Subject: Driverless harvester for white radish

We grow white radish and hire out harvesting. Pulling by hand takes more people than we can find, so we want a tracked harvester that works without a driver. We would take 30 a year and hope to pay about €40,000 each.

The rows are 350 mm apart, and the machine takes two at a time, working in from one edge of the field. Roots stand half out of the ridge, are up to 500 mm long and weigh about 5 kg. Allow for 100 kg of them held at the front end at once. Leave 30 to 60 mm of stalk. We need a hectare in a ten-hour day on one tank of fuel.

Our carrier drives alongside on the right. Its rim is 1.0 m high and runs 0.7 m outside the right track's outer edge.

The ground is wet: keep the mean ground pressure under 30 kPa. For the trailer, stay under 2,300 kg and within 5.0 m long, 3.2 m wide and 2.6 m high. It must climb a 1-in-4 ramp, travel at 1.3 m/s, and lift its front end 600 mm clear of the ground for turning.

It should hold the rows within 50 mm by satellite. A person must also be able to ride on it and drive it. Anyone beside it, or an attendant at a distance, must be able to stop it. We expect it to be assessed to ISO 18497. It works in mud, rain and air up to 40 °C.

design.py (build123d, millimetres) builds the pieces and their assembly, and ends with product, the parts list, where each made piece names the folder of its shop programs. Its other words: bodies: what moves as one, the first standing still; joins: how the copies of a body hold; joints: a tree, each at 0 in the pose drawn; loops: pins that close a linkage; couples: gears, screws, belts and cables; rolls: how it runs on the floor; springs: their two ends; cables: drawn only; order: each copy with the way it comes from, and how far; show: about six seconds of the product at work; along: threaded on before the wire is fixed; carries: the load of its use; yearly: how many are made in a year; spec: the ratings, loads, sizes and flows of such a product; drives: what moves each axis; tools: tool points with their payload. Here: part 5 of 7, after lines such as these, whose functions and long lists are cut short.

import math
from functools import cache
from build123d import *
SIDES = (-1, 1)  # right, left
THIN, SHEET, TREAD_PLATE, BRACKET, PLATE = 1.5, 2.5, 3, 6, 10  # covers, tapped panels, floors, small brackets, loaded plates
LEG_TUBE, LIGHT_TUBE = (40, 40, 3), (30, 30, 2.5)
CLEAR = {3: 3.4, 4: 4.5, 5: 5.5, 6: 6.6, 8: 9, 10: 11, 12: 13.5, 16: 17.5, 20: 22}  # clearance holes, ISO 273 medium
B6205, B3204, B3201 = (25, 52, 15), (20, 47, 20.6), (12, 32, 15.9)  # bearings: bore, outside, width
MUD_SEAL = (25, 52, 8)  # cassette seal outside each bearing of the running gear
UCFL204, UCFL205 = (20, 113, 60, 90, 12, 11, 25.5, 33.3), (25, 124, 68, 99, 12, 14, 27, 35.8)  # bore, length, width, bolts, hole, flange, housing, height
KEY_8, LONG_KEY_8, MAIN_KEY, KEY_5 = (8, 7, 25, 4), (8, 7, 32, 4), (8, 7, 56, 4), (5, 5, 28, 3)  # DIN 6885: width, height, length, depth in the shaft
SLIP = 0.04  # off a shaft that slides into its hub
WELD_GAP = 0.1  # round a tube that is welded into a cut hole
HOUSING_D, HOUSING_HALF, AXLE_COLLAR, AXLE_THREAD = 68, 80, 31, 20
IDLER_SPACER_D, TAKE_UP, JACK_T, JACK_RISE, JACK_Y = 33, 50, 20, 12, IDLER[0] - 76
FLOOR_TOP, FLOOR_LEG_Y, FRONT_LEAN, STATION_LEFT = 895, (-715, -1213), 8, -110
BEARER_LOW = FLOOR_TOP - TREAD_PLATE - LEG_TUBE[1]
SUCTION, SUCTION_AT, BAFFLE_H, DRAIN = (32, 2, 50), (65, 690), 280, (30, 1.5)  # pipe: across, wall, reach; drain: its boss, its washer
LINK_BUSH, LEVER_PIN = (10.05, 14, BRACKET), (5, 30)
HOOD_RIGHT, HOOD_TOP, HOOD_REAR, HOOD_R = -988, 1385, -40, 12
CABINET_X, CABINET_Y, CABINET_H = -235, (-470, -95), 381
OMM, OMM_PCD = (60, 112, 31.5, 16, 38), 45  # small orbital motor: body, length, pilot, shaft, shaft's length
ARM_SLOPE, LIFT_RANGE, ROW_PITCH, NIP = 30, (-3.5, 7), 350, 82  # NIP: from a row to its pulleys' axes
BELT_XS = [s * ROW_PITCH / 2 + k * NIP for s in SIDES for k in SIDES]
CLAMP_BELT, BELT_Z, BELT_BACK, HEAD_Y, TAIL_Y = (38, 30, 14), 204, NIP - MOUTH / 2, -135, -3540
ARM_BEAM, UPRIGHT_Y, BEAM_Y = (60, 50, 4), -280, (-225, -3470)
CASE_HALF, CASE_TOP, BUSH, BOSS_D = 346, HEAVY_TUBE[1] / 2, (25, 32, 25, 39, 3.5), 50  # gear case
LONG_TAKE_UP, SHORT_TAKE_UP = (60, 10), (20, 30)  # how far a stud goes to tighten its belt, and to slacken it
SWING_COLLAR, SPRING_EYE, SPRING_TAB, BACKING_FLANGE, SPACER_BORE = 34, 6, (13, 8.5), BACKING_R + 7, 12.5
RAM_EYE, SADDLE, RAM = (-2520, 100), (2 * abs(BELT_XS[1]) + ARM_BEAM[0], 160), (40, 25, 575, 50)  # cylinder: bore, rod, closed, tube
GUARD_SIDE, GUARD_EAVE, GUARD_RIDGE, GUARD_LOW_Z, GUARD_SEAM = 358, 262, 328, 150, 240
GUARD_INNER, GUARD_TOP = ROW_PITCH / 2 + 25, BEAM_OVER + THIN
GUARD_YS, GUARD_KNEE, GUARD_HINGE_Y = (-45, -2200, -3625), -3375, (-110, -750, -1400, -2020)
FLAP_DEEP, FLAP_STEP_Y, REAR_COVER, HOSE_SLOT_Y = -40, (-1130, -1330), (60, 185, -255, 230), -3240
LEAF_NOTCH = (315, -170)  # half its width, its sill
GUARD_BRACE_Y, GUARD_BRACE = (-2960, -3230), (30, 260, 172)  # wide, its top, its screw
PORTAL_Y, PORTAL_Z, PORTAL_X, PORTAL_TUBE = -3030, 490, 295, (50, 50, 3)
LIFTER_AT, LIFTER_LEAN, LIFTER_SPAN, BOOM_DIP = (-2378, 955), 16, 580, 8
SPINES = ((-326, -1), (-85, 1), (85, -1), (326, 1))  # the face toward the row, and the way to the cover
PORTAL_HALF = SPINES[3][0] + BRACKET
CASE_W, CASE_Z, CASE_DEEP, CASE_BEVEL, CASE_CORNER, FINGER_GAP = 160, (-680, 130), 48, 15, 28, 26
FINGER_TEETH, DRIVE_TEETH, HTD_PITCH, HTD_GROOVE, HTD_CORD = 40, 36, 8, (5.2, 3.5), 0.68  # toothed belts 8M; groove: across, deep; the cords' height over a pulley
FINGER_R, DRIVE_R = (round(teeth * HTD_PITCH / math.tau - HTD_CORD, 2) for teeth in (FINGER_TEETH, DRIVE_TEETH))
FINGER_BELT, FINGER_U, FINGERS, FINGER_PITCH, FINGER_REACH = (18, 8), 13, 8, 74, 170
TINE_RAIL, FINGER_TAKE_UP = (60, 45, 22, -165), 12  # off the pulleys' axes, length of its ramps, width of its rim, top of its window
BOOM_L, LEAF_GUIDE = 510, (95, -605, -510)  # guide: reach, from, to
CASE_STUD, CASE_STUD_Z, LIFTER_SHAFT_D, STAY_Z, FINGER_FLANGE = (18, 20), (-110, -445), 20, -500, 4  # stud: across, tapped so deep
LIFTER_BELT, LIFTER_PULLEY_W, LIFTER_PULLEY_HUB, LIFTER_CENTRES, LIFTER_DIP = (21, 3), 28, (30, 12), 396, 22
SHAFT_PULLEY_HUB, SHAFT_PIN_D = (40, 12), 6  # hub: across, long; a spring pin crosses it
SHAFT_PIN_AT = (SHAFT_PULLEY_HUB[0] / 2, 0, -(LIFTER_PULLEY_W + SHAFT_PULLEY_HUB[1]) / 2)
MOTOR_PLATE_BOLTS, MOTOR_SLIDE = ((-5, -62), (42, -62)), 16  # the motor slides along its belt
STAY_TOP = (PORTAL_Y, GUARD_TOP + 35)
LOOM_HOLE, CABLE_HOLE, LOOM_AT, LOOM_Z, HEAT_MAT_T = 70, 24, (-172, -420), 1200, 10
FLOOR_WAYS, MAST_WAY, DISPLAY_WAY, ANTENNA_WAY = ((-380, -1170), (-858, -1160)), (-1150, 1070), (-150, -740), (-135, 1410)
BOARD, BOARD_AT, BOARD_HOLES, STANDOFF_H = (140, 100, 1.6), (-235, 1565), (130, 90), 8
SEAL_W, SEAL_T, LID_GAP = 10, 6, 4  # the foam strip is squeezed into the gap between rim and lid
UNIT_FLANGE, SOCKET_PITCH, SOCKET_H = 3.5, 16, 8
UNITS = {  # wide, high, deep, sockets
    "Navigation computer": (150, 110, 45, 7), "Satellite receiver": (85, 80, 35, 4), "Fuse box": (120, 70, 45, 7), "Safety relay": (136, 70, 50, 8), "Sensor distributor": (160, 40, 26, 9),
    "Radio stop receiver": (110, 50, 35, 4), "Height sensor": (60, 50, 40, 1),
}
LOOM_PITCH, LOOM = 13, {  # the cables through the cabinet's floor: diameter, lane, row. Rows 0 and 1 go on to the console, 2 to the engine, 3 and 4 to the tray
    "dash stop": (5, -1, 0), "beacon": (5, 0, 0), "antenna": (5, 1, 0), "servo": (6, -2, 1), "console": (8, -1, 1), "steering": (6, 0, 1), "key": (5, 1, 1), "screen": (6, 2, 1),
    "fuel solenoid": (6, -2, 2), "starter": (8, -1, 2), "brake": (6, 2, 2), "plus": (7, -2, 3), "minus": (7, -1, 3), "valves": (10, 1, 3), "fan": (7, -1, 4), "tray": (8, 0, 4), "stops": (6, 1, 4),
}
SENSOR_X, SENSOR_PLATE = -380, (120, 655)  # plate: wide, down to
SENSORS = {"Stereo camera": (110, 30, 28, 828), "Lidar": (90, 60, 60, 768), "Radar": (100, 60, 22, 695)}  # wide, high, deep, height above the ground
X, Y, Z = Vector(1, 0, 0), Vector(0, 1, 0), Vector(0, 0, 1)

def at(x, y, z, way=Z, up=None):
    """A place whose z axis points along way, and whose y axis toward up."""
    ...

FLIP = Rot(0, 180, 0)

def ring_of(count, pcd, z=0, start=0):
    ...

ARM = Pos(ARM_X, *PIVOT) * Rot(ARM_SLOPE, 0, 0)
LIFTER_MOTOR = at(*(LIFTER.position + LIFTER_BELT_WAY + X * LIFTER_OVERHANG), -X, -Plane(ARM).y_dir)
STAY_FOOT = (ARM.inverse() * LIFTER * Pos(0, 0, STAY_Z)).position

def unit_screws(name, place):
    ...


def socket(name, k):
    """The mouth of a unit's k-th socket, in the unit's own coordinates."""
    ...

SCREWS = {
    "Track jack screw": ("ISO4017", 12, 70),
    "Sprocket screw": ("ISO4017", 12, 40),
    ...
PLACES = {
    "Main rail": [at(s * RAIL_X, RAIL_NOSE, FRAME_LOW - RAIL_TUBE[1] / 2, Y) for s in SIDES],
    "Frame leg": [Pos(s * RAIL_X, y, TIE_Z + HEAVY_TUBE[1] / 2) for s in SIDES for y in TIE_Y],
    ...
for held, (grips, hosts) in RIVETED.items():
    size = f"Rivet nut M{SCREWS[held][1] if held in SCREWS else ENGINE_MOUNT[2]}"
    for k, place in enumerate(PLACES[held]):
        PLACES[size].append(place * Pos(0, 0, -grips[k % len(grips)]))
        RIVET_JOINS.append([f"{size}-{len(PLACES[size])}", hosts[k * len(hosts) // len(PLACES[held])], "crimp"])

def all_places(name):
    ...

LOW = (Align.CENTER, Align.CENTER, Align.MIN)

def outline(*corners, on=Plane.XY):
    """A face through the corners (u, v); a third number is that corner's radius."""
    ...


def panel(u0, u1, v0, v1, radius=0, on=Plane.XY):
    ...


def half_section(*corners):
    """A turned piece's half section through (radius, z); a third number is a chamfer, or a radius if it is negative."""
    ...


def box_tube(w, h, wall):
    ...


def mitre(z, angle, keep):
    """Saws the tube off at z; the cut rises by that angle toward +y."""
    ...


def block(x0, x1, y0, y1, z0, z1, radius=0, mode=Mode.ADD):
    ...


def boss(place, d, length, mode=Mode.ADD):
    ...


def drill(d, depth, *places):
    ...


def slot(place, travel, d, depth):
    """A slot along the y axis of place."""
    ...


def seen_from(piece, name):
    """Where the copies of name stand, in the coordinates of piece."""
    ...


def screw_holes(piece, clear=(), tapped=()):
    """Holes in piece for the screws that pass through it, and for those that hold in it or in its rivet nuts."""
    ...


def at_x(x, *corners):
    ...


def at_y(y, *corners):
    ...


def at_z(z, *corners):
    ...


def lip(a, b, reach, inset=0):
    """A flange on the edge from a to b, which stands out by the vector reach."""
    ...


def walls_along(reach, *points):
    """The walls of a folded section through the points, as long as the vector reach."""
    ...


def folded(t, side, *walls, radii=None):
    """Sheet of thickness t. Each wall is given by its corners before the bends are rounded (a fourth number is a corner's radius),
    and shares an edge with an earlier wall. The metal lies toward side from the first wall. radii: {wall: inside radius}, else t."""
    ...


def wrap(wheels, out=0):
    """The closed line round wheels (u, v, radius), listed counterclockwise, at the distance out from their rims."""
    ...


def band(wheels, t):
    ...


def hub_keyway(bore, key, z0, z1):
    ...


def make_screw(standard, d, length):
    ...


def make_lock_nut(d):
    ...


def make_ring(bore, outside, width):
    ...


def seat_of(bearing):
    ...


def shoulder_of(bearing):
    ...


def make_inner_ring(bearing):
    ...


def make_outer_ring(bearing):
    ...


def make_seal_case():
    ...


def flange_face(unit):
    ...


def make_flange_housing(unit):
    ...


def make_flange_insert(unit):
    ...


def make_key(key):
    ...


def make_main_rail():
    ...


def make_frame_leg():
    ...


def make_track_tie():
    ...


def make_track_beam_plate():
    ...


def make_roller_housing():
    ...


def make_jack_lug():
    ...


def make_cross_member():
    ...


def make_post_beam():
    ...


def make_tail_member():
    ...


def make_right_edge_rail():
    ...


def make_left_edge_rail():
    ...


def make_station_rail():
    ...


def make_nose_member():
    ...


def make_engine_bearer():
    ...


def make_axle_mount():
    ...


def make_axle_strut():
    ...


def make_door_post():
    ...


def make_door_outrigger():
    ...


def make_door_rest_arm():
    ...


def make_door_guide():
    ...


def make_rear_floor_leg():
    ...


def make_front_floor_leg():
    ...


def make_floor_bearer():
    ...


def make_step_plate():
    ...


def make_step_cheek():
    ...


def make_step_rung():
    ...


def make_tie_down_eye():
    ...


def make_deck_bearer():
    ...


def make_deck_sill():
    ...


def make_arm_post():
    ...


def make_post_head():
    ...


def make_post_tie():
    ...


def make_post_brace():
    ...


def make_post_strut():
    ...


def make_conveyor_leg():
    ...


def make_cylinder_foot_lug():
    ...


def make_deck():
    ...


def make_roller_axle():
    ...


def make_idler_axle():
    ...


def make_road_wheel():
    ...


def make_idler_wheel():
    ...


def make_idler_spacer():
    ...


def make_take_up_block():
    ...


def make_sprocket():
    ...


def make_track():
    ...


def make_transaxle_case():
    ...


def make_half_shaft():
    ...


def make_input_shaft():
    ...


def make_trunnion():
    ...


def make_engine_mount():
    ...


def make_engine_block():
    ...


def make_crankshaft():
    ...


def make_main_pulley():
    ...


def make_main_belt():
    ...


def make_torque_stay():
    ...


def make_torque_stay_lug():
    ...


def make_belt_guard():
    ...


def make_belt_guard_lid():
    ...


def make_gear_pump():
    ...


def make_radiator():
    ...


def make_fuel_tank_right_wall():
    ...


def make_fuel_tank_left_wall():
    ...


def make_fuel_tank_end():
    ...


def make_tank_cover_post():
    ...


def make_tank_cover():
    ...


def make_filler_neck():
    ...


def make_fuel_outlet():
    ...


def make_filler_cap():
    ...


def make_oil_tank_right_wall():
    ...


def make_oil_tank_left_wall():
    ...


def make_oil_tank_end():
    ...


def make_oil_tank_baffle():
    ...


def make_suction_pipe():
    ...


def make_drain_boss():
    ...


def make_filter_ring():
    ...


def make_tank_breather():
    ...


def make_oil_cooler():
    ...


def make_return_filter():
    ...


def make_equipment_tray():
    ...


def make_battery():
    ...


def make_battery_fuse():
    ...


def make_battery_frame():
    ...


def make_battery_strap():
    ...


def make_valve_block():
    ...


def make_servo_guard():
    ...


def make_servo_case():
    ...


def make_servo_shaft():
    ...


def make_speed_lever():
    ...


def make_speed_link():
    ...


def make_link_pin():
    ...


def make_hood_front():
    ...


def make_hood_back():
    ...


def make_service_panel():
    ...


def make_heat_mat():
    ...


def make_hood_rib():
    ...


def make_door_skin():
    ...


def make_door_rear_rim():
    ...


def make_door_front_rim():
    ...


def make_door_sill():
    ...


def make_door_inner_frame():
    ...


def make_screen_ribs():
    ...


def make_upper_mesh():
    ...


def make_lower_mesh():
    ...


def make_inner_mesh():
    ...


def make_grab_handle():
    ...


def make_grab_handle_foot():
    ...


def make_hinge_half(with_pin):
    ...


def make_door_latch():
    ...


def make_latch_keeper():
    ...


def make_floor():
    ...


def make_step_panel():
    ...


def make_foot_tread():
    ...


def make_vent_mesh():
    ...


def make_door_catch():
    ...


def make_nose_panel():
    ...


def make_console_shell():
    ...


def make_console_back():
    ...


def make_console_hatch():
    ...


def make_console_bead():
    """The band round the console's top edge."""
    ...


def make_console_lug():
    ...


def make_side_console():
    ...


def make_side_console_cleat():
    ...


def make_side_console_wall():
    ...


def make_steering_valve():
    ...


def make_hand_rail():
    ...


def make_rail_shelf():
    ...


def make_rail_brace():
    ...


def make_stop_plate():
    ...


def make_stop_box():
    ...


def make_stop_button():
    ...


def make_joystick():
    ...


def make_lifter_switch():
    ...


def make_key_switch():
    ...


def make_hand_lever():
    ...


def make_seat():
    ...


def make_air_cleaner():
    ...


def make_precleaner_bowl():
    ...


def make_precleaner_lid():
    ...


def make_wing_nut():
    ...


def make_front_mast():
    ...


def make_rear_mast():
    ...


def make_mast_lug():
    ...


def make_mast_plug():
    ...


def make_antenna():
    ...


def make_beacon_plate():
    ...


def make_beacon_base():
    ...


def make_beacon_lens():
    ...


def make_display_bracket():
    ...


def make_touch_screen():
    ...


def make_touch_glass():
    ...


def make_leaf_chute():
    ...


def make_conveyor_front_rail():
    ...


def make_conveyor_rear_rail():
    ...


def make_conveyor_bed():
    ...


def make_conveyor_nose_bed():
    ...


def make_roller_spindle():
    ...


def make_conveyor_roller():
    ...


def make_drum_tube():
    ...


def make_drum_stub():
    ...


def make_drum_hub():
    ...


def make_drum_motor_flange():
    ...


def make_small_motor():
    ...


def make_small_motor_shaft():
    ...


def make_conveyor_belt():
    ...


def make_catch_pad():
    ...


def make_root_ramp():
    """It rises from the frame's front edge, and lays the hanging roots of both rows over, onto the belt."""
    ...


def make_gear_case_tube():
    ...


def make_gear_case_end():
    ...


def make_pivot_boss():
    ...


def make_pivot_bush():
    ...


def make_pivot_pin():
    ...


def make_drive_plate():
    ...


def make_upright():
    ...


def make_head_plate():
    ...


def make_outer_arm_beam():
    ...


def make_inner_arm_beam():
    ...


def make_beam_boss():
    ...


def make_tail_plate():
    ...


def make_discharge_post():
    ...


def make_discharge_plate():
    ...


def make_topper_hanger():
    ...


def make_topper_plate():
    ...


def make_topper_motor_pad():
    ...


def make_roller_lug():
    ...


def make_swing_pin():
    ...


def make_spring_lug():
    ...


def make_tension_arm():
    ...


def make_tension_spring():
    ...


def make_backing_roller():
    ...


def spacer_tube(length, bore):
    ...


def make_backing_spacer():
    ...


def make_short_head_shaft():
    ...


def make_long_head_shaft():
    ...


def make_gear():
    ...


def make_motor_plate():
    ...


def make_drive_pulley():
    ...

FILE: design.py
# Arm guards


def guard_walls(y0, y1):
    """The top and the sloping shoulder of a guard on the left side."""
    return walls_along(Y * (y1 - y0), (GUARD_INNER, y0, GUARD_TOP), (GUARD_RIDGE, y0, GUARD_TOP), (GUARD_SIDE, y0, GUARD_EAVE))


def take_up_windows(*xs):
    """Where a spanner reaches the tail studs' nuts and their jack screws."""
    front, rear = TAIL_Y - LONG_TAKE_UP[0] + 2, BEAM_Y[1] - JACK_T - 10
    for x in xs:
        slot(Pos(x, (front + rear) / 2, GUARD_TOP), rear - front, 40, THIN)


def lower_guard():
    _, rear, tip = GUARD_YS
    side = at_x(GUARD_SIDE, (rear - 2, GUARD_EAVE), (tip + 45, GUARD_EAVE), (tip + 45, BELT_Z + 22, 6), (GUARD_KNEE, GUARD_LOW_Z, 20), (rear - 2, GUARD_LOW_Z))
    top = at_z(GUARD_TOP, (GUARD_INNER, rear - 2), (GUARD_INNER, tip, 45), (GUARD_RIDGE - 25, tip, 30), (GUARD_RIDGE, tip + 45), (GUARD_RIDGE, rear - 2))
    return folded(THIN, -Z, top, guard_walls(tip + 45, rear - 2)[1], side)


@cache
def make_left_lower_guard():
    with BuildPart() as guard:
        add(lower_guard())
        take_up_windows(BELT_XS[3])
        screw_holes("Left lower guard", clear=["Guard screw", "Portal screw", "Guard side screw"], tapped=["Height sensor screw"])
    return guard.part


@cache
def make_right_lower_guard():
    with BuildPart() as guard:
        add(mirror(lower_guard(), Plane.YZ, mode=Mode.PRIVATE))
        take_up_windows(BELT_XS[0])
        screw_holes("Right lower guard", clear=["Guard screw", "Portal screw", "Guard side screw"])
    return guard.part


@cache
def make_guard_brace():
    (wide, top, screw), side = GUARD_BRACE, GUARD_SIDE - THIN
    with BuildPart() as brace:
        add(folded(TREAD_PLATE, -Z, *walls_along(Y * wide, *at_y(-wide / 2, (BELT_XS[3] + ARM_BEAM[0] / 2, top), (side, top), (side, screw - 15)))))
        screw_holes("Guard brace", tapped=["Guard side screw"])
    return brace.part


@cache
def make_upper_guard():
    half = (GUARD_YS[0] - GUARD_YS[1]) / 2
    with BuildPart() as guard:
        add(folded(THIN, -Z, *guard_walls(-half, half), lip((GUARD_SIDE, -half, GUARD_EAVE), (GUARD_SIDE, half, GUARD_EAVE), Z * (GUARD_SEAM - GUARD_EAVE))))
        screw_holes("Upper guard", clear=["Guard screw"])
    return guard.part


@cache
def make_side_flap():
    top, rear = GUARD_SEAM - 2, REAR_COVER[0] - 3
    with BuildPart() as flap:
        extrude(outline((rear, top), (GUARD_YS[1], top), (GUARD_YS[1], GUARD_LOW_Z), (FLAP_STEP_Y[1], GUARD_LOW_Z, 30), (FLAP_STEP_Y[0], FLAP_DEEP, 30), (-85, FLAP_DEEP, 5), (-85, 40, 10), (rear, 40, 5)), THIN, Z)
        screw_holes("Side flap", clear=["Flap screw"])
    return flap.part


def middle_cover(name, y0, y1):
    edge = ROW_PITCH / 2 - 25
    with BuildPart() as cover:
        add(folded(THIN, -Z, lip((-edge + 16, y0, GUARD_TOP), (edge - 16, y0, GUARD_TOP), Y * (y1 - y0)), *[lip((s * (edge - 16), y0, GUARD_TOP), (s * (edge - 16), y1, GUARD_TOP), Vector(s * 16, 0, -30)) for s in SIDES]))
        if y0 < HOSE_SLOT_Y < y1:
            block(-58, 58, HOSE_SLOT_Y - 30, HOSE_SLOT_Y + 30, GUARD_TOP - THIN, GUARD_TOP, 12, Mode.SUBTRACT)  # for the lifter motor's hoses
            take_up_windows(*BELT_XS[1:3])
        screw_holes(name, clear=["Guard screw", "Portal screw"])
    return cover.part


@cache
def make_upper_middle_cover():
    return middle_cover("Upper middle cover", RAM_EYE[0] + SADDLE[1] / 2 + 4, GUARD_YS[0])


@cache
def make_lower_middle_cover():
    return middle_cover("Lower middle cover", GUARD_YS[2], RAM_EYE[0] - SADDLE[1] / 2 - 2)


@cache
def make_rear_cover():
    (front, rear, low, high), x, notch = REAR_COVER, CASE_HALF + PLATE + THIN, LEAF_NOTCH[0]
    with BuildPart() as cover:
        add(folded(THIN, -Y, at_y(rear, (-x, low), (x, low), (x, high), (notch, high, 10), (notch, LEAF_NOTCH[1], 30), (-notch, LEAF_NOTCH[1], 30), (-notch, high, 10), (-x, high)),  # the discharge belts throw the leaves out through the notch
                   *[at_x(s * x, (rear, low), (rear, high), (front, high, 8), (front, low, 8)) for s in SIDES]))
        screw_holes("Rear cover", clear=["Rear cover screw"])
    return cover.part


# Leaf lifters


@cache
def make_portal_foot():
    with BuildPart() as foot:
        extrude(panel(-25, GUARD_RIDGE - BELT_XS[3] - 3, -68, 68, 8), BRACKET)
        screw_holes("Portal foot", clear=["Portal screw"])
    return foot.part


@cache
def make_portal_middle_foot():
    with BuildPart() as foot:
        extrude(panel(BELT_XS[1] - 25, BELT_XS[2] + 25, -68, 68, 8), BRACKET)
        screw_holes("Portal middle foot", clear=["Portal screw"])
    return foot.part


@cache
def make_portal_post():
    with BuildPart() as post:
        extrude(box_tube(*PORTAL_TUBE), PORTAL_Z - PORTAL_TUBE[1] / 2 - GUARD_TOP - BRACKET)
        screw_holes("Portal post", tapped=["Stay screw"])
    return post.part


@cache
def make_portal_beam():
    with BuildPart() as beam:
        extrude(box_tube(*PORTAL_TUBE), PORTAL_HALF, both=True)
    return beam.part


@cache
def make_lifter_boom():
    with BuildPart() as boom:
        extrude(Plane.XY.offset(-20) * box_tube(*LIGHT_TUBE), BOOM_L + 20)
        mitre(0, ARM_SLOPE - BOOM_DIP, Keep.TOP)
        screw_holes("Lifter boom", tapped=["Boom screw"])
    return boom.part


@cache
def make_lifter_stay():
    with BuildPart() as stay:
        extrude(Face(wrap([(*STAY_TOP, 16), (STAY_FOOT.Y, STAY_FOOT.Z, 16)])), BRACKET, Z)
        screw_holes("Lifter stay", clear=["Stay screw"])
    return stay.part


@cache
def make_stay_lug():
    foot = GUARD_TOP + BRACKET - STAY_TOP[1]
    with BuildPart() as lug:
        extrude(outline((-33, foot), (33, foot), (16, 18, 10), (-16, 18, 10)), BRACKET, -Z)
        screw_holes("Stay lug", tapped=["Stay screw"])
    return lug.part


@cache
def make_lifter_motor_bracket():
    beam = (LIFTER_MOTOR.inverse() * ARM * Pos(0, PORTAL_Y, PORTAL_Z - PORTAL_TUBE[1] / 2)).position.X
    with BuildPart() as bracket:
        extrude(outline((beam, -128), (20, -128, 6), (64, -80, 10), (64, -42, 8), (beam, -42, 4)), BRACKET, -Z)
        for bolt in MOTOR_PLATE_BOLTS:
            slot(Pos(*bolt) * Rot(0, 0, ARM_SLOPE + LIFTER_DIP), MOTOR_SLIDE, CLEAR[10], BRACKET)
    return bracket.part


@cache
def make_lifter_motor_plate():
    with BuildPart() as plate:
        extrude(Face(wrap([(0, 0, 36), *[(*bolt, 14) for bolt in MOTOR_PLATE_BOLTS]])), BRACKET, Z)
        drill(OMM[2] + 0.3, BRACKET, Pos(0, 0, BRACKET))
        screw_holes("Lifter motor plate", clear=["Lifter motor screw", "Motor slide screw"])
    return plate.part


def case_outline(half, low, high, corner):
    return [(corner - half, low), (half - corner, low), (half, low + corner), (half, high - corner), (half - corner, high), (corner - half, high), (-half, high - corner), (-half, low + corner)]


@cache
def make_lifter_spine():
    with BuildPart() as spine:
        extrude(outline(*case_outline(CASE_W / 2, *CASE_Z, CASE_CORNER)), BRACKET, -Z)
        drill(LIFTER_SHAFT_D + 10, BRACKET, Pos())
        slot(Pos(0, -LIFTER_SPAN, 0), FINGER_TAKE_UP, SPACER_BORE, BRACKET)  # the idler slides here to tension the belt
        screw_holes("Lifter spine", clear=["Boom screw", "Lifter bearing screw"], tapped=["Stay screw"])
    return spine.part


@cache
def make_bearing_pad():
    with BuildPart() as pad:
        extrude(flange_face(UCFL204), PLATE, -Z)
        drill(LIFTER_SHAFT_D + 10, PLATE, Pos())
        screw_holes("Bearing pad", tapped=["Lifter bearing screw"])
    return pad.part


@cache
def make_lifter_cap():
    with BuildPart() as cap:
        add(folded(THIN, -Y, *walls_along(Z * (CASE_DEEP - CASE_BEVEL - 2), *at_z(0, *case_outline(CASE_W / 2 - 1, CASE_Z[0], CASE_Z[1] - 1, CASE_CORNER)[3:7]))))
    return cap.part


@cache
def make_leaf_guide():
    reach, low, high = LEAF_GUIDE
    with BuildPart() as guide:
        extrude(outline((0, low), (reach, low + 25, 8), (reach, high + 25, 8), (0, high)), BRACKET, Z)
    return guide.part


@cache
def make_case_stud():
    with BuildPart() as stud:
        Cylinder(CASE_STUD[0] / 2, CASE_DEEP - THIN, align=LOW)
        drill(8, CASE_STUD[1], Pos(0, 0, CASE_DEEP - THIN))
    return stud.part


@cache
def make_tine_rail():
    off, ramp, rim, window = TINE_RAIL
    edge, top, low = FINGER_R - 0.5, -off, off - LIFTER_SPAN
    side = [(edge - 20, top, 5), (edge, top - ramp, 60), (edge, low + ramp, 60), (edge - 20, low, 5)]  # the tines' heels run up its ramps and along its edges
    with BuildPart() as rail:
        with BuildSketch():
            add(outline(*side, *[(-u, v, r) for u, v, r in side[::-1]]))
            add(panel(rim - edge, edge - rim, CASE_STUD_Z[1] + rim, window, 10), mode=Mode.SUBTRACT)
            with Locations(*[(0, z) for z in CASE_STUD_Z]):
                Circle(CASE_STUD[0] / 2 + 2 * WELD_GAP, mode=Mode.SUBTRACT)
        extrude(amount=BRACKET)
        for place in seen_from("Tine rail", "Boom screw")[:2]:
            drill(15, BRACKET, *[Pos(s * place.position.X, place.position.Y, BRACKET) for s in SIDES])  # the screws' heads pass here
    return rail.part


def lifter_cover(name, slotted):
    half, (low, high) = CASE_W / 2, CASE_Z
    edge, y0, y1, bevel = half - CASE_BEVEL, low + CASE_CORNER, high - CASE_CORNER - 4, CASE_DEEP - CASE_BEVEL
    face = at_z(CASE_DEEP, (14 - edge, low, 10), (edge - 14, low, 10), (edge, y0), (edge, y1), (edge - 12, high - 1, 10), (12 - edge, high - 1, 10), (-edge, y1), (-edge, y0))
    with BuildPart() as cover:
        add(folded(THIN, -Z, face, *[wall for s in SIDES for wall in walls_along(Y * (y1 - y0), (s * edge, y0, CASE_DEEP), (s * half, y0, bevel), (s * half, y0, FINGER_GAP - 2))]))
        if slotted:
            block(-12, 12, -12, high + 20, CASE_DEEP - THIN, CASE_DEEP, 11, Mode.SUBTRACT)  # for the cross shaft
        screw_holes(name, clear=["Lifter cover screw"])
    return cover.part


@cache
def make_outer_lifter_cover():
    return lifter_cover("Outer lifter cover", False)


@cache
def make_inner_lifter_cover():
    return lifter_cover("Inner lifter cover", True)


@cache
def make_lifter_shaft():
    half, r = SPINES[3][0] + BRACKET + 42, LIFTER_SHAFT_D / 2 - SLIP / 2
    with BuildPart() as shaft:
        revolve(half_section((0, -half), (r, -half, 1), (r, half, 1), (0, half)), Axis.Z)
        drill(SHAFT_PIN_D, SHAFT_PULLEY_HUB[0], at(*SHAFT_PIN_AT, X))
    return shaft.part


def finger_rim():
    u0, u1 = FINGER_U - FINGER_BELT[0] / 2 - 0.3, FINGER_U + FINGER_BELT[0] / 2 + 0.3
    return [(FINGER_R + FINGER_FLANGE, u0 - 2), (FINGER_R + FINGER_FLANGE, u0), (FINGER_R, u0), (FINGER_R, u1), (FINGER_R + FINGER_FLANGE, u1), (FINGER_R + FINGER_FLANGE, u1 + 2)], u0 - 2, u1 + 2


def belt_grooves(radius, teeth, low, high):
    across, deep = HTD_GROOVE
    drill(across, high - low, *ring_of(teeth, 2 * (radius - deep) + across, high, 180 / teeth))


def plain_finger_drive_pulley():
    (rim, low, high), bore = finger_rim(), LIFTER_SHAFT_D / 2
    with BuildPart() as pulley:
        revolve(half_section((bore, low, 0.5), *rim, (22, high), (22, 42, 1), (bore, 42, 0.5)), Axis.Z)
    return pulley.part


@cache
def make_finger_drive_pulley():
    blank = plain_finger_drive_pulley()
    with BuildPart() as pulley:
        add(blank)
        belt_grooves(FINGER_R, FINGER_TEETH, *finger_rim()[1:])
        drill(8, 22, at(22, 0, 33, X))
    return pulley.part


@cache
def make_finger_idler():
    (rim, low, high), seat, floor = finger_rim(), seat_of(B3201), 3 + B3201[2]
    with BuildPart() as idler:
        revolve(half_section((seat, low, 0.5), *rim, (shoulder_of(B3201), high), (shoulder_of(B3201), floor), (seat, floor)), Axis.Z)
    return idler.part


@cache
def make_finger_idler_spacer():
    return spacer_tube(3, SPACER_BORE)


@cache
def make_finger_belt():
    wide, t = FINGER_BELT
    root = FINGER_R + t / 2
    with BuildPart() as belt:
        extrude(band([(0, 0, FINGER_R), (0, -LIFTER_SPAN, FINGER_R)], t), wide / 2, both=True)
        with BuildSketch():  # the rail holds the tines out; off it they fold to 120 from the shaft and pass under the cap. Without teeth and folded tines
            with Locations(*[(0, -40 - k * FINGER_PITCH) for k in range(FINGERS)]):
                for s in SIDES:
                    add(outline((s * root, 14), (s * root, -12), (s * (root + 55), -24), (s * FINGER_REACH, -36, 3), (s * FINGER_REACH, -27, 3), (s * (root + 55), -9)))
        extrude(amount=6, both=True)
    return belt.part


def toothed_pulley(shaft, hub_d, hub):
    half, inner, bore, flange = LIFTER_PULLEY_W / 2, LIFTER_BELT[0] / 2 + 1, shaft / 2, DRIVE_R + FINGER_FLANGE
    back = [(bore, -half - hub, 0.5), (hub_d / 2, -half - hub, 1), (hub_d / 2, -half)]
    with BuildPart() as pulley:
        revolve(half_section(*back, (flange, -half), (flange, -inner), (DRIVE_R, -inner), (DRIVE_R, inner), (flange, inner), (flange, half), (bore, half, 0.5)), Axis.Z)
        belt_grooves(DRIVE_R, DRIVE_TEETH, -inner, inner)
        drill(6, flange, at(0, flange, 0, Y))
    return pulley.part


@cache
def make_lifter_motor_pulley():
    blank = toothed_pulley(OMM[3], *LIFTER_PULLEY_HUB)
    with BuildPart() as pulley:
        add(blank)
        hub_keyway(OMM[3], KEY_5, -LIFTER_PULLEY_W / 2 - LIFTER_PULLEY_HUB[1], LIFTER_PULLEY_W / 2)
    return pulley.part


@cache
def make_lifter_shaft_pulley():
    blank = toothed_pulley(LIFTER_SHAFT_D, *SHAFT_PULLEY_HUB)
    with BuildPart() as pulley:
        add(blank)
        drill(SHAFT_PIN_D, SHAFT_PULLEY_HUB[0], at(*SHAFT_PIN_AT, X))
    return pulley.part


@cache
def make_lifter_belt():
    with BuildPart() as belt:  # without its teeth
        extrude(band([(0, 0, DRIVE_R), (0, -LIFTER_CENTRES, DRIVE_R)], LIFTER_BELT[1]), LIFTER_BELT[0] / 2, both=True)
    return belt.part


# Control cabinet and sensors


@cache
def make_cabinet():
    (y0, y1), x0, x1, top = CABINET_Y, CABINET_X + THIN, STATION_LEFT, CABINET_H - THIN
    with BuildPart() as cabinet:
        add(folded(SHEET, -X, at_x(x1, (y0, 0), (y1, 0), (y1, top), (y0, top)), *[lip((x1, y0, z), (x1, y1, z), X * (x0 - x1)) for z in (0, top)]))
        drill(LOOM_HOLE, SHEET, Pos(*LOOM_AT, SHEET))
        drill(CABLE_HOLE, SHEET, at(x1, ANTENNA_WAY[0], ANTENNA_WAY[1] - HOOD_TOP, X))
        drill(3, 2 * SHEET, *[p * Pos(0, 0, -STANDOFF_H) for p in seen_from("Cabinet", "Board standoff")])
        screw_holes("Cabinet", clear=["Cabinet screw"], tapped=["Unit screw", "Mast screw"])
    return cabinet.part


@cache
def make_cabinet_end():
    with BuildPart() as end:
        extrude(outline((CABINET_X + THIN, 0), (STATION_LEFT, 0, 2 * SHEET), (STATION_LEFT, CABINET_H - THIN, 2 * SHEET), (CABINET_X + THIN, CABINET_H - THIN)), SHEET, Z)
        screw_holes("Cabinet end", tapped=["Cabinet lid screw"])
    return end.part


def cabinet_opening():
    return panel(CABINET_Y[0] - SHEET + SEAL_W, CABINET_Y[1] + SHEET - SEAL_W, SEAL_W, CABINET_H - THIN - SEAL_W, 4)


@cache
def make_cabinet_rim():
    with BuildPart() as rim:
        with BuildSketch():
            add(panel(*CABINET_Y, SHEET, CABINET_H - THIN - SHEET))
            add(cabinet_opening(), mode=Mode.SUBTRACT)
        extrude(amount=SHEET)
    return rim.part


@cache
def make_cabinet_lid():
    x, y0, y1, top = -LID_GAP, CABINET_Y[0] - SHEET - THIN, CABINET_Y[1] + SHEET + THIN, CABINET_H
    with BuildPart() as lid:
        add(folded(THIN, X, at_x(x, (y0, 0.5), (y1, 0.5), (y1, top), (y0, top)), lip((x, y0, top), (x, y1, top), X * 28, 2), *[lip((x, y, 0.5), (x, y, top - 2), X * 28) for y in (y0, y1)]))
        screw_holes("Cabinet lid", clear=["Cabinet lid screw"])
    return lid.part


@cache
def make_cabinet_seal():
    y0, y1, top = CABINET_Y[0] - SHEET, CABINET_Y[1] + SHEET, CABINET_H - THIN
    with BuildPart() as seal:
        with BuildSketch():
            add(panel(y0, y1, 0.5, top, 4))
            add(cabinet_opening(), mode=Mode.SUBTRACT)
        extrude(amount=SEAL_T)
    return seal.part


@cache
def make_grommet(hole):
    r = hole / 2
    with BuildPart() as grommet:
        revolve(half_section((r - 3, -8), (r + 0.2, -8, 1), (r + 0.2, 0), (r + 4, 0), (r + 4, 2.5, -1), (r - 3, 2.5, -1)), Axis.Z)
    return grommet.part


@cache
def make_cable_entry(hole, *cables):
    """A closed grommet, which seals round each cable (diameter, lane, row) and grips it."""
    with BuildPart() as entry:
        add(make_grommet(hole))
        boss(Pos(0, 0, -8), hole - 3, 10.5)
        for d, lane, row in cables:
            drill(d, 10.5, Pos(LOOM_PITCH * lane, LOOM_PITCH * (row - 2), 2.5))
    return entry.part


@cache
def make_unit(name):
    w, h, deep, sockets = UNITS[name]
    with BuildPart() as unit:
        block(-w / 2 - 14, w / 2 + 14, -h / 2 + 8, h / 2 - 8, 0, UNIT_FLANGE, 4)
        block(-w / 2, w / 2, -h / 2, h / 2, 0, deep, 4)
        for k in range(sockets):
            boss(socket(name, k) * FLIP, 12, SOCKET_H)  # keyed sockets
        drill(CLEAR[4], UNIT_FLANGE, *unit_screws(name, Pos()))
    return unit.part


@cache
def make_height_sensor():
    _, high, deep, _ = UNITS["Height sensor"]
    with BuildPart() as sensor:
        add(make_unit("Height sensor"))
        boss(at(0, -high / 2, deep / 2 + 2, -Y), 30, 15)  # it looks down at the ridge
    return sensor.part


@cache
def make_standoff():
    with BuildPart() as standoff:
        with BuildSketch():
            RegularPolygon(2.75, 6, major_radius=False)
        extrude(amount=-STANDOFF_H)
        boss(Pos(0, 0, -STANDOFF_H - 4), 3, 4)
        drill(3, 6, Pos())
    return standoff.part


@cache
def make_valve_driver_board():
    with BuildPart() as board:
        with BuildSketch():
            Rectangle(*BOARD[:2])
            with GridLocations(*BOARD_HOLES, 2, 2):
                Circle(1.6, mode=Mode.SUBTRACT)
        extrude(amount=BOARD[2])
    return board.part


@cache
def make_sensor_plate():
    w, low = SENSOR_PLATE
    with BuildPart() as plate:
        extrude(panel(-w / 2, w / 2, low, BEARER_LOW + LEG_TUBE[1] - 4, 8), TREAD_PLATE)
        drill(CABLE_HOLE, TREAD_PLATE, *[Pos(0, size[3], TREAD_PLATE) for size in SENSORS.values()])
        screw_holes("Sensor plate", clear=["Sensor plate screw", "Sensor screw"])
    return plate.part


@cache
def make_sensor(name):
    w, h, deep, _ = SENSORS[name]
    with BuildPart() as sensor:
        block(-w / 2, w / 2, -h / 2, h / 2, 0, deep, 6)
        block(6 - w / 2, w / 2 - 6, 6 - h / 2, h / 2 - 6, deep - 1, deep, 3, Mode.SUBTRACT)  # its window lies a little deep
        boss(FLIP, 12, 12)  # M12 socket
        screw_holes(name, tapped=["Sensor screw"])
    return sensor.part


if __name__ == "__main__":
    assembly = Compound(children=[
        *[place * make_main_rail() for place in PLACES["Main rail"]],  # Main rail
        *[place * make_frame_leg() for place in PLACES["Frame leg"]],  # Frame leg
        *[place * make_track_tie() for place in PLACES["Track tie"]],  # Track tie
        *[place * make_track_beam_plate() for place in PLACES["Track beam plate"]],  # Track beam plate
        *[place * make_roller_housing() for place in PLACES["Roller housing"]],  # Roller housing
        *[place * make_jack_lug() for place in all_places("Jack lug")],  # Jack lug
        *[place * make_cross_member() for place in PLACES["Cross member"]],  # Cross member
        *[place * make_post_beam() for place in PLACES["Post beam"]],  # Post beam
        *[place * make_tail_member() for place in PLACES["Tail member"]],  # Tail member
        *[place * make_right_edge_rail() for place in PLACES["Right edge rail"]],  # Right edge rail
        *[place * make_left_edge_rail() for place in PLACES["Left edge rail"]],  # Left edge rail
        *[place * make_station_rail() for place in PLACES["Station rail"]],  # Station rail
        *[place * make_nose_member() for place in PLACES["Nose member"]],  # Nose member
        *[place * make_engine_bearer() for place in PLACES["Engine bearer"]],  # Engine bearer
        *[place * make_axle_mount() for place in PLACES["Axle mount"]],  # Axle mount
        *[place * make_axle_strut() for place in PLACES["Axle strut"]],  # Axle strut
        *[place * make_door_post() for place in PLACES["Door post"]],  # Door post
        *[place * make_door_outrigger() for place in PLACES["Door outrigger"]],  # Door outrigger
        *[place * make_door_rest_arm() for place in PLACES["Door rest arm"]],  # Door rest arm
        *[place * make_rear_floor_leg() for place in PLACES["Rear floor leg"]],  # Rear floor leg
        *[place * make_front_floor_leg() for place in PLACES["Front floor leg"]],  # Front floor leg
        *[place * make_floor_bearer() for place in PLACES["Floor bearer"]],  # Floor bearer
        *[place * make_step_plate() for place in PLACES["Step plate"]],  # Step plate
        *[place * make_step_cheek() for place in PLACES["Step cheek"]],  # Step cheek
        *[place * make_step_rung() for place in PLACES["Step rung"]],  # Step rung
        *[place * make_screw(*SCREWS["Step screw"]) for place in PLACES["Step screw"]],  # Step screw
        *[place * make_tie_down_eye() for place in PLACES["Tie-down eye"]],  # Tie-down eye
        *[place * make_deck_bearer() for place in PLACES["Deck bearer"]],  # Deck bearer
        *[place * make_deck_sill() for place in PLACES["Deck sill"]],  # Deck sill
        *[place * make_arm_post() for place in PLACES["Arm post"]],  # Arm post
        *[place * make_post_head() for place in PLACES["Post head"]],  # Post head
        *[place * make_post_tie() for place in PLACES["Post tie"]],  # Post tie
        *[place * make_post_brace() for place in PLACES["Post brace"]],  # Post brace
        *[place * make_post_strut() for place in PLACES["Post strut"]],  # Post strut
        *[place * make_conveyor_leg() for place in PLACES["Conveyor leg"]],  # Conveyor leg
        *[place * make_cylinder_foot_lug() for place in PLACES["Cylinder foot lug"]],  # Cylinder foot lug
        *[place * make_torque_stay_lug() for place in PLACES["Torque stay lug"]],  # Torque stay lug
        *[place * make_roller_axle() for place in PLACES["Roller axle"]],  # Roller axle
        *[place * make_inner_ring(B6205) for place in PLACES["Roller bearing inner ring"]],  # Roller bearing inner ring
        *[place * make_outer_ring(B6205) for place in PLACES["Roller bearing outer ring"]],  # Roller bearing outer ring
        *[place * make_inner_ring(MUD_SEAL) for place in all_places("Roller seal sleeve")],  # Roller seal sleeve
        *[place * make_seal_case() for place in all_places("Roller seal case")],  # Roller seal case
        *[place * make_road_wheel() for place in PLACES["Road wheel"]],  # Road wheel
        *[place * make_lock_nut(AXLE_THREAD) for place in PLACES["Road wheel nut"]],  # Road wheel nut
        *[place * make_idler_wheel() for place in PLACES["Idler wheel"]],  # Idler wheel
        *[place * make_idler_axle() for place in PLACES["Idler axle"]],  # Idler axle
        *[place * make_inner_ring(B6205) for place in PLACES["Idler bearing inner ring"]],  # Idler bearing inner ring
        *[place * make_outer_ring(B6205) for place in PLACES["Idler bearing outer ring"]],  # Idler bearing outer ring
        *[place * make_idler_spacer() for place in PLACES["Idler spacer"]],  # Idler spacer
        *[place * make_take_up_block() for place in PLACES["Take-up block"]],  # Take-up block
        *[place * make_lock_nut(AXLE_THREAD) for place in PLACES["Idler nut"]],  # Idler nut
        *[place * make_screw(*SCREWS["Track jack screw"]) for place in PLACES["Track jack screw"]],  # Track jack screw
        *[place * make_sprocket() for place in PLACES["Sprocket"]],  # Sprocket
        *[place * make_screw(*SCREWS["Sprocket screw"]) for place in PLACES["Sprocket screw"]],  # Sprocket screw
        *[place * make_track() for place in PLACES["Track"]],  # Track
        *[place * make_deck() for place in PLACES["Deck"]],  # Deck
        *[place * make_screw(*SCREWS["Deck screw"]) for place in PLACES["Deck screw"]],  # Deck screw
        *[place * make_transaxle_case() for place in PLACES["Transaxle case"]],  # Transaxle case
        *[place * make_half_shaft() for place in PLACES["Transaxle half shaft"]],  # Transaxle half shaft
        *[place * make_input_shaft() for place in PLACES["Transaxle input shaft"]],  # Transaxle input shaft
        *[place * make_trunnion() for place in PLACES["Transaxle trunnion"]],  # Transaxle trunnion
        *[place * make_screw(*SCREWS["Transaxle screw"]) for place in all_places("Transaxle screw")],  # Transaxle screw
        *[place * make_engine_mount() for place in PLACES["Engine mount"]],  # Engine mount
        *[place * make_engine_block() for place in PLACES["Engine block"]],  # Engine block
        *[place * make_crankshaft() for place in PLACES["Engine crankshaft"]],  # Engine crankshaft
        *[place * make_lock_nut(10) for place in PLACES["Engine nut"]],  # Engine nut
        *[place * make_main_pulley() for place in PLACES["Main pulley"]],  # Main pulley
        *[place * make_key(MAIN_KEY) for place in PLACES["Main pulley key"]],  # Main pulley key

        *[place * make_screw(*SCREWS["Main pulley set screw"]) for place in PLACES["Main pulley set screw"]],  # Main pulley set screw
        *[place * make_main_belt() for place in PLACES["Main belt"]],  # Main belt
        *[place * make_torque_stay() for place in PLACES["Torque stay"]],  # Torque stay
        *[place * make_belt_guard() for place in PLACES["Belt guard"]],  # Belt guard
        *[place * make_belt_guard_lid() for place in PLACES["Belt guard lid"]],  # Belt guard lid
        *[place * make_gear_pump() for place in PLACES["Gear pump"]],  # Gear pump
        *[place * make_screw(*SCREWS["Pump screw"]) for place in PLACES["Pump screw"]],  # Pump screw
        *[place * make_radiator() for place in PLACES["Radiator"]],  # Radiator
        *[place * make_screw(*SCREWS["Radiator screw"]) for place in PLACES["Radiator screw"]],  # Radiator screw
        *[place * make_fuel_tank_right_wall() for place in PLACES["Fuel tank right wall"]],  # Fuel tank right wall
        *[place * make_fuel_tank_left_wall() for place in PLACES["Fuel tank left wall"]],  # Fuel tank left wall
        *[place * make_fuel_tank_end() for place in PLACES["Fuel tank end"]],  # Fuel tank end
        *[place * make_tank_cover_post() for place in PLACES["Tank cover post"]],  # Tank cover post
        *[place * make_tank_cover() for place in PLACES["Tank cover"]],  # Tank cover
        *[place * make_filler_neck() for place in PLACES["Filler neck"]],  # Filler neck
        *[place * make_filler_cap() for place in PLACES["Filler cap"]],  # Filler cap
        *[place * make_fuel_outlet() for place in PLACES["Fuel outlet"]],  # Fuel outlet
        *[place * make_tank_breather() for place in PLACES["Tank breather"]],  # Tank breather
        *[place * make_screw(*SCREWS["Fuel tank screw"]) for place in all_places("Fuel tank screw")],  # Fuel tank screw
        *[place * make_oil_tank_right_wall() for place in PLACES["Oil tank right wall"]],  # Oil tank right wall
        *[place * make_oil_tank_left_wall() for place in PLACES["Oil tank left wall"]],  # Oil tank left wall
        *[place * make_oil_tank_end() for place in PLACES["Oil tank end"]],  # Oil tank end
        *[place * make_oil_tank_baffle() for place in PLACES["Oil tank baffle"]],  # Oil tank baffle
        *[place * make_suction_pipe() for place in PLACES["Suction pipe"]],  # Suction pipe
        *[place * make_drain_boss() for place in PLACES["Drain boss"]],  # Drain boss
        *[place * make_ring(12.2, 18, DRAIN[1]) for place in PLACES["Drain washer"]],  # Drain washer
        *[place * make_screw(*SCREWS["Drain plug"]) for place in PLACES["Drain plug"]],  # Drain plug
        *[place * make_screw(*SCREWS["Oil tank screw"]) for place in PLACES["Oil tank screw"]],  # Oil tank screw
        *[place * make_filter_ring() for place in PLACES["Filter ring"]],  # Filter ring
        *[place * make_oil_cooler() for place in PLACES["Oil cooler"]],  # Oil cooler
        *[place * make_screw(*SCREWS["Cooler screw"]) for place in PLACES["Cooler screw"]],  # Cooler screw
        *[place * make_return_filter() for place in PLACES["Return filter"]],  # Return filter
        *[place * make_screw(*SCREWS["Filter screw"]) for place in PLACES["Filter screw"]],  # Filter screw
        *[place * make_equipment_tray() for place in PLACES["Equipment tray"]],  # Equipment tray
        *[place * make_screw(*SCREWS["Tray screw"]) for place in all_places("Tray screw")],  # Tray screw
        *[place * make_battery() for place in PLACES["Battery"]],  # Battery
        *[place * make_battery_fuse() for place in PLACES["Battery fuse"]],  # Battery fuse
        *[place * make_battery_frame() for place in PLACES["Battery frame"]],  # Battery frame
        *[place * make_battery_strap() for place in PLACES["Battery strap"]],  # Battery strap
        *[place * make_screw(*SCREWS["Battery strap screw"]) for place in PLACES["Battery strap screw"]],  # Battery strap screw
        *[place * make_valve_block() for place in PLACES["Valve block"]],  # Valve block
        *[place * make_screw(*SCREWS["Valve block screw"]) for place in PLACES["Valve block screw"]],  # Valve block screw
        *[place * make_servo_guard() for place in PLACES["Servo guard"]],  # Servo guard
        *[place * make_screw(*SCREWS["Servo guard screw"]) for place in PLACES["Servo guard screw"]],  # Servo guard screw
        *[place * make_servo_case() for place in PLACES["Lever servo case"]],  # Lever servo case
        *[place * make_servo_shaft() for place in PLACES["Lever servo shaft"]],  # Lever servo shaft
        *[place * make_screw(*SCREWS["Servo screw"]) for place in PLACES["Servo screw"]],  # Servo screw
        *[place * make_speed_lever() for place in PLACES["Speed lever"]],  # Speed lever
        *[place * make_ring(3, *LEVER_PIN) for place in PLACES["Lever pin"]],  # Lever pin
        *[place * make_speed_link() for place in PLACES["Speed link"]],  # Speed link
        *[place * make_ring(*LINK_BUSH) for place in PLACES["Link bush"]],  # Link bush
        *[place * make_link_pin() for place in PLACES["Link pin"]],  # Link pin
        *[place * make_hood_front() for place in PLACES["Hood front"]],  # Hood front
        *[place * make_hood_back() for place in PLACES["Hood back"]],  # Hood back
        *[place * make_hood_rib() for place in PLACES["Hood rib"]],  # Hood rib
        *[place * make_service_panel() for place in PLACES["Service panel"]],  # Service panel
        *[place * make_heat_mat() for place in PLACES["Heat mat"]],  # Heat mat
        *[place * make_screw(*SCREWS["Hood screw"]) for place in all_places("Hood screw")],  # Hood screw
        *[place * make_door_skin() for place in PLACES["Door skin"]],  # Door skin
        *[place * make_door_rear_rim() for place in PLACES["Door rear rim"]],  # Door rear rim
        *[place * make_door_front_rim() for place in PLACES["Door front rim"]],  # Door front rim
        *[place * make_door_sill() for place in PLACES["Door sill"]],  # Door sill
        *[place * make_door_inner_frame() for place in PLACES["Door inner frame"]],  # Door inner frame
        *[place * make_screen_ribs() for place in PLACES["Screen ribs"]],  # Screen ribs
        *[place * make_upper_mesh() for place in PLACES["Upper mesh"]],  # Upper mesh
        *[place * make_lower_mesh() for place in PLACES["Lower mesh"]],  # Lower mesh
        *[place * make_inner_mesh() for place in PLACES["Inner mesh"]],  # Inner mesh
        *[place * make_grab_handle() for place in PLACES["Grab handle"]],  # Grab handle
        *[place * make_grab_handle_foot() for place in PLACES["Grab handle foot"]],  # Grab handle foot
        *[place * make_hinge_half(True) for place in PLACES["Door hinge pin half"]],  # Door hinge pin half
        *[place * make_hinge_half(False) for place in PLACES["Door hinge socket half"]],  # Door hinge socket half
        *[place * make_door_latch() for place in PLACES["Door latch"]],  # Door latch
        *[place * make_latch_keeper() for place in PLACES["Latch keeper"]],  # Latch keeper
        *[place * make_door_guide() for place in PLACES["Door guide"]],  # Door guide
        *[place * make_screw(*SCREWS["Latch screw"]) for place in PLACES["Latch screw"]],  # Latch screw
        *[place * make_floor() for place in PLACES["Floor"]],  # Floor
        *[place * make_screw(*SCREWS["Floor screw"]) for place in PLACES["Floor screw"]],  # Floor screw
        *[place * make_step_panel() for place in PLACES["Step panel"]],  # Step panel
        *[place * make_foot_tread() for place in PLACES["Foot tread"]],  # Foot tread
        *[place * make_screw(*SCREWS["Step panel screw"]) for place in PLACES["Step panel screw"]],  # Step panel screw
        *[place * make_vent_mesh() for place in PLACES["Vent mesh"]],  # Vent mesh
        *[place * make_screw(*SCREWS["Vent screw"]) for place in PLACES["Vent screw"]],  # Vent screw
        *[place * make_door_catch() for place in PLACES["Door catch"]],  # Door catch
        *[place * make_screw(*SCREWS["Door catch screw"]) for place in PLACES["Door catch screw"]],  # Door catch screw
        *[place * make_nose_panel() for place in PLACES["Nose panel"]],  # Nose panel
        *[place * make_screw(*SCREWS["Nose panel screw"]) for place in PLACES["Nose panel screw"]],  # Nose panel screw
        *[place * make_console_shell() for place in PLACES["Console shell"]],  # Console shell
        *[place * make_console_bead() for place in PLACES["Console bead"]],  # Console bead
        *[place * make_console_back() for place in PLACES["Console back"]],  # Console back
        *[place * make_console_hatch() for place in PLACES["Console hatch"]],  # Console hatch
        *[place * make_screw(*SCREWS["Hatch screw"]) for place in all_places("Hatch screw")],  # Hatch screw
        *[place * make_screw(*SCREWS["Console screw"]) for place in PLACES["Console screw"]],  # Console screw
        *[place * make_console_lug() for place in PLACES["Console lug"]],  # Console lug
        *[place * make_screw(*SCREWS["Console lug screw"]) for place in PLACES["Console lug screw"]],  # Console lug screw
        *[place * make_side_console() for place in PLACES["Side console"]],  # Side console
        *[place * make_side_console_wall() for place in PLACES["Side console wall"]],  # Side console wall
        *[place * make_side_console_cleat() for place in PLACES["Side console cleat"]],  # Side console cleat
        *[place * make_screw(*SCREWS["Side console screw"]) for place in all_places("Side console screw")],  # Side console screw
        *[place * make_steering_valve() for place in PLACES["Steering valve"]],  # Steering valve
        *[place * make_screw(*SCREWS["Steering valve screw"]) for place in PLACES["Steering valve screw"]],  # Steering valve screw
        *[place * make_hand_rail() for place in PLACES["Hand rail"]],  # Hand rail
        *[place * make_rail_shelf() for place in PLACES["Rail shelf"]],  # Rail shelf
        *[place * make_rail_brace() for place in PLACES["Rail brace"]],  # Rail brace
        *[place * make_stop_plate() for place in PLACES["Stop plate"]],  # Stop plate
        *[place * make_stop_box() for place in PLACES["Emergency stop box"]],  # Emergency stop box
        *[place * make_stop_button() for place in PLACES["Emergency stop button"]],  # Emergency stop button
        *[place * make_screw(*SCREWS["Stop box screw"]) for place in PLACES["Stop box screw"]],  # Stop box screw
        *[place * make_joystick() for place in PLACES["Joystick"]],  # Joystick
        *[place * make_screw(*SCREWS["Joystick screw"]) for place in PLACES["Joystick screw"]],  # Joystick screw
        *[place * make_lifter_switch() for place in PLACES["Lifter switch"]],  # Lifter switch
        *[place * make_key_switch() for place in PLACES["Key switch"]],  # Key switch
        *[place * make_screw(*SCREWS["Switch screw"]) for place in PLACES["Switch screw"]],  # Switch screw
        *[place * make_hand_lever() for place in PLACES["Hand lever"]],  # Hand lever
        *[place * make_screw(*SCREWS["Hand lever screw"]) for place in PLACES["Hand lever screw"]],  # Hand lever screw
        *[place * make_seat() for place in PLACES["Seat"]],  # Seat
        *[place * make_screw(*SCREWS["Seat screw"]) for place in PLACES["Seat screw"]],  # Seat screw
        *[place * make_air_cleaner() for place in PLACES["Air cleaner"]],  # Air cleaner
        *[place * make_screw(*SCREWS["Air cleaner screw"]) for place in PLACES["Air cleaner screw"]],  # Air cleaner screw
        *[place * make_precleaner_bowl() for place in PLACES["Precleaner bowl"]],  # Precleaner bowl
        *[place * make_precleaner_lid() for place in PLACES["Precleaner lid"]],  # Precleaner lid
        *[place * make_wing_nut() for place in PLACES["Precleaner nut"]],  # Precleaner nut
        *[place * make_screw(*SCREWS["Precleaner screw"]) for place in PLACES["Precleaner screw"]],  # Precleaner screw
        *[place * make_front_mast() for place in PLACES["Front mast"]],  # Front mast
        *[place * make_rear_mast() for place in PLACES["Rear mast"]],  # Rear mast
        *[place * make_mast_lug() for place in PLACES["Mast lug"]],  # Mast lug
        *[place * make_screw(*SCREWS["Mast screw"]) for place in PLACES["Mast screw"]],  # Mast screw
        *[place * make_mast_plug() for place in PLACES["Mast plug"]],  # Mast plug
        *[place * make_antenna() for place in PLACES["Antenna"]],  # Antenna
        *[place * make_beacon_plate() for place in PLACES["Beacon plate"]],  # Beacon plate
        *[place * make_beacon_base() for place in PLACES["Beacon base"]],  # Beacon base
        *[place * make_beacon_lens() for place in PLACES["Beacon lens"]],  # Beacon lens
        *[place * make_screw(*SCREWS["Beacon screw"]) for place in PLACES["Beacon screw"]],  # Beacon screw
        *[place * make_display_bracket() for place in PLACES["Display bracket"]],  # Display bracket
        *[place * make_screw(*SCREWS["Display bracket screw"]) for place in PLACES["Display bracket screw"]],  # Display bracket screw
        *[place * make_touch_screen() for place in PLACES["Touch screen"]],  # Touch screen
        *[place * make_touch_glass() for place in PLACES["Touch screen glass"]],  # Touch screen glass
        *[place * make_screw(*SCREWS["Display screw"]) for place in PLACES["Display screw"]],  # Display screw
        *[place * make_leaf_chute() for place in PLACES["Leaf chute"]],  # Leaf chute
        *[place * make_screw(*SCREWS["Chute screw"]) for place in PLACES["Chute screw"]],  # Chute screw
        *[place * make_conveyor_front_rail() for place in PLACES["Conveyor front rail"]],  # Conveyor front rail
        *[place * make_conveyor_rear_rail() for place in PLACES["Conveyor rear rail"]],  # Conveyor rear rail
        *[place * make_conveyor_bed() for place in PLACES["Conveyor bed"]],  # Conveyor bed
        *[place * make_conveyor_nose_bed() for place in PLACES["Conveyor nose bed"]],  # Conveyor nose bed
        *[place * make_screw(*SCREWS["Conveyor screw"]) for place in all_places("Conveyor screw")],  # Conveyor screw
        *[place * make_roller_spindle() for place in PLACES["Conveyor roller spindle"]],  # Conveyor roller spindle
        *[place * make_conveyor_roller() for place in PLACES["Conveyor roller"]],  # Conveyor roller
        *[place * make_screw(*SCREWS["Conveyor roller screw"]) for place in PLACES["Conveyor roller screw"]],  # Conveyor roller screw
        *[place * make_drum_tube() for place in PLACES["Drum tube"]],  # Drum tube
        *[place * make_drum_stub() for place in PLACES["Drum stub"]],  # Drum stub
        *[place * make_drum_hub() for place in PLACES["Drum hub"]],  # Drum hub
        *[place * make_flange_housing(UCFL204) for place in PLACES["Drum bearing housing"]],  # Drum bearing housing
        *[place * make_flange_insert(UCFL204) for place in PLACES["Drum bearing insert"]],  # Drum bearing insert
        *[place * make_screw(*SCREWS["Drum bearing screw"]) for place in PLACES["Drum bearing screw"]],  # Drum bearing screw
        *[place * make_lock_nut(10) for place in PLACES["Drum bearing nut"]],  # Drum bearing nut
        *[place * make_small_motor() for place in PLACES["Conveyor motor"]],  # Conveyor motor
        *[place * make_small_motor_shaft() for place in PLACES["Conveyor motor shaft"]],  # Conveyor motor shaft
        *[place * make_drum_motor_flange() for place in PLACES["Drum motor flange"]],  # Drum motor flange
        *[place * make_screw(*SCREWS["Conveyor motor screw"]) for place in PLACES["Conveyor motor screw"]],  # Conveyor motor screw
        *[place * make_key(KEY_5) for place in PLACES["Drum key"]],  # Drum key
        *[place * make_conveyor_belt() for place in PLACES["Conveyor belt"]],  # Conveyor belt
        *[place * make_catch_pad() for place in PLACES["Catch pad"]],  # Catch pad
        *[place * make_root_ramp() for place in PLACES["Root ramp"]],  # Root ramp
        *[place * make_screw(*SCREWS["Root ramp screw"]) for place in all_places("Root ramp screw")],  # Root ramp screw
        *[place * make_gear_case_tube() for place in PLACES["Gear case tube"]],  # Gear case tube
        *[place * make_gear_case_end() for place in PLACES["Gear case end"]],  # Gear case end
        *[place * make_pivot_boss() for place in PLACES["Pivot boss"]],  # Pivot boss
        *[place * make_pivot_bush() for place in PLACES["Pivot bush"]],  # Pivot bush
        *[place * make_pivot_pin() for place in PLACES["Pivot pin"]],  # Pivot pin
        *[place * make_screw(*SCREWS["Pivot pin screw"]) for place in PLACES["Pivot pin screw"]],  # Pivot pin screw
        *[place * make_drive_plate() for place in PLACES["Drive plate"]],  # Drive plate
        *[place * make_upright() for place in PLACES["Upright"]],  # Upright
        *[place * make_head_plate() for place in PLACES["Head plate"]],  # Head plate
        *[place * make_discharge_post() for place in PLACES["Discharge post"]],  # Discharge post
        *[place * make_discharge_plate() for place in PLACES["Discharge plate"]],  # Discharge plate
        *[place * make_outer_arm_beam() for place in PLACES["Outer arm beam"]],  # Outer arm beam
        *[place * make_inner_arm_beam() for place in PLACES["Inner arm beam"]],  # Inner arm beam
        *[place * make_beam_boss() for place in PLACES["Beam boss"]],  # Beam boss
        *[place * make_tail_plate() for place in PLACES["Tail plate"]],  # Tail plate
        *[place * make_topper_hanger() for place in PLACES["Topper hanger"]],  # Topper hanger
        *[place * make_topper_plate() for place in PLACES["Topper plate"]],  # Topper plate
        *[place * make_topper_motor_pad() for place in PLACES["Topper motor pad"]],  # Topper motor pad
        *[place * make_roller_lug() for place in PLACES["Roller lug"]],  # Roller lug
        *[place * make_swing_pin() for place in PLACES["Swing pin"]],  # Swing pin
        *[place * make_spring_lug() for place in PLACES["Spring lug"]],  # Spring lug
        *[place * make_guard_brace() for place in PLACES["Guard brace"]],  # Guard brace
        *[place * make_tension_arm() for place in PLACES["Tension arm"]],  # Tension arm
        *[place * make_ring(10.5, 30, 2.5) for place in PLACES["Swing washer"]],  # Swing washer
        *[place * make_lock_nut(10) for place in all_places("Swing nut")],  # Swing nut
        *[place * make_tension_spring() for place in PLACES["Tension spring"]],  # Tension spring
        *[place * make_backing_roller() for place in PLACES["Backing roller"]],  # Backing roller
        *[place * make_inner_ring(B3201) for place in PLACES["Backing bearing inner ring"]],  # Backing bearing inner ring
        *[place * make_outer_ring(B3201) for place in PLACES["Backing bearing outer ring"]],  # Backing bearing outer ring
        *[place * make_backing_spacer() for place in PLACES["Backing spacer"]],  # Backing spacer
        *[place * make_screw(*SCREWS["Backing screw"]) for place in PLACES["Backing screw"]],  # Backing screw
        *[place * make_short_head_shaft() for place in PLACES["Short head shaft"]],  # Short head shaft
        *[place * make_long_head_shaft() for place in PLACES["Long head shaft"]],  # Long head shaft
        *[place * make_flange_housing(UCFL205) for place in PLACES["Head bearing housing"]],  # Head bearing housing
        *[place * make_flange_insert(UCFL205) for place in PLACES["Head bearing insert"]],  # Head bearing insert
        *[place * make_screw(*SCREWS["Head bearing screw"]) for place in PLACES["Head bearing screw"]],  # Head bearing screw
        *[place * make_drive_pulley() for place in PLACES["Drive pulley"]],  # Drive pulley
        *[place * make_key(KEY_8) for place in PLACES["Drive pulley key"]],  # Drive pulley key
        *[place * make_screw(*SCREWS["Drive pulley set screw"]) for place in PLACES["Drive pulley set screw"]],  # Drive pulley set screw
        *[place * make_gear() for place in PLACES["Gear"]],  # Gear
        *[place * make_key(KEY_8) for place in PLACES["Gear key"]],  # Gear key
        *[place * make_screw(*SCREWS["Gear set screw"]) for place in PLACES["Gear set screw"]],  # Gear set screw
        *[place * make_motor_plate() for place in PLACES["Motor plate"]],  # Motor plate
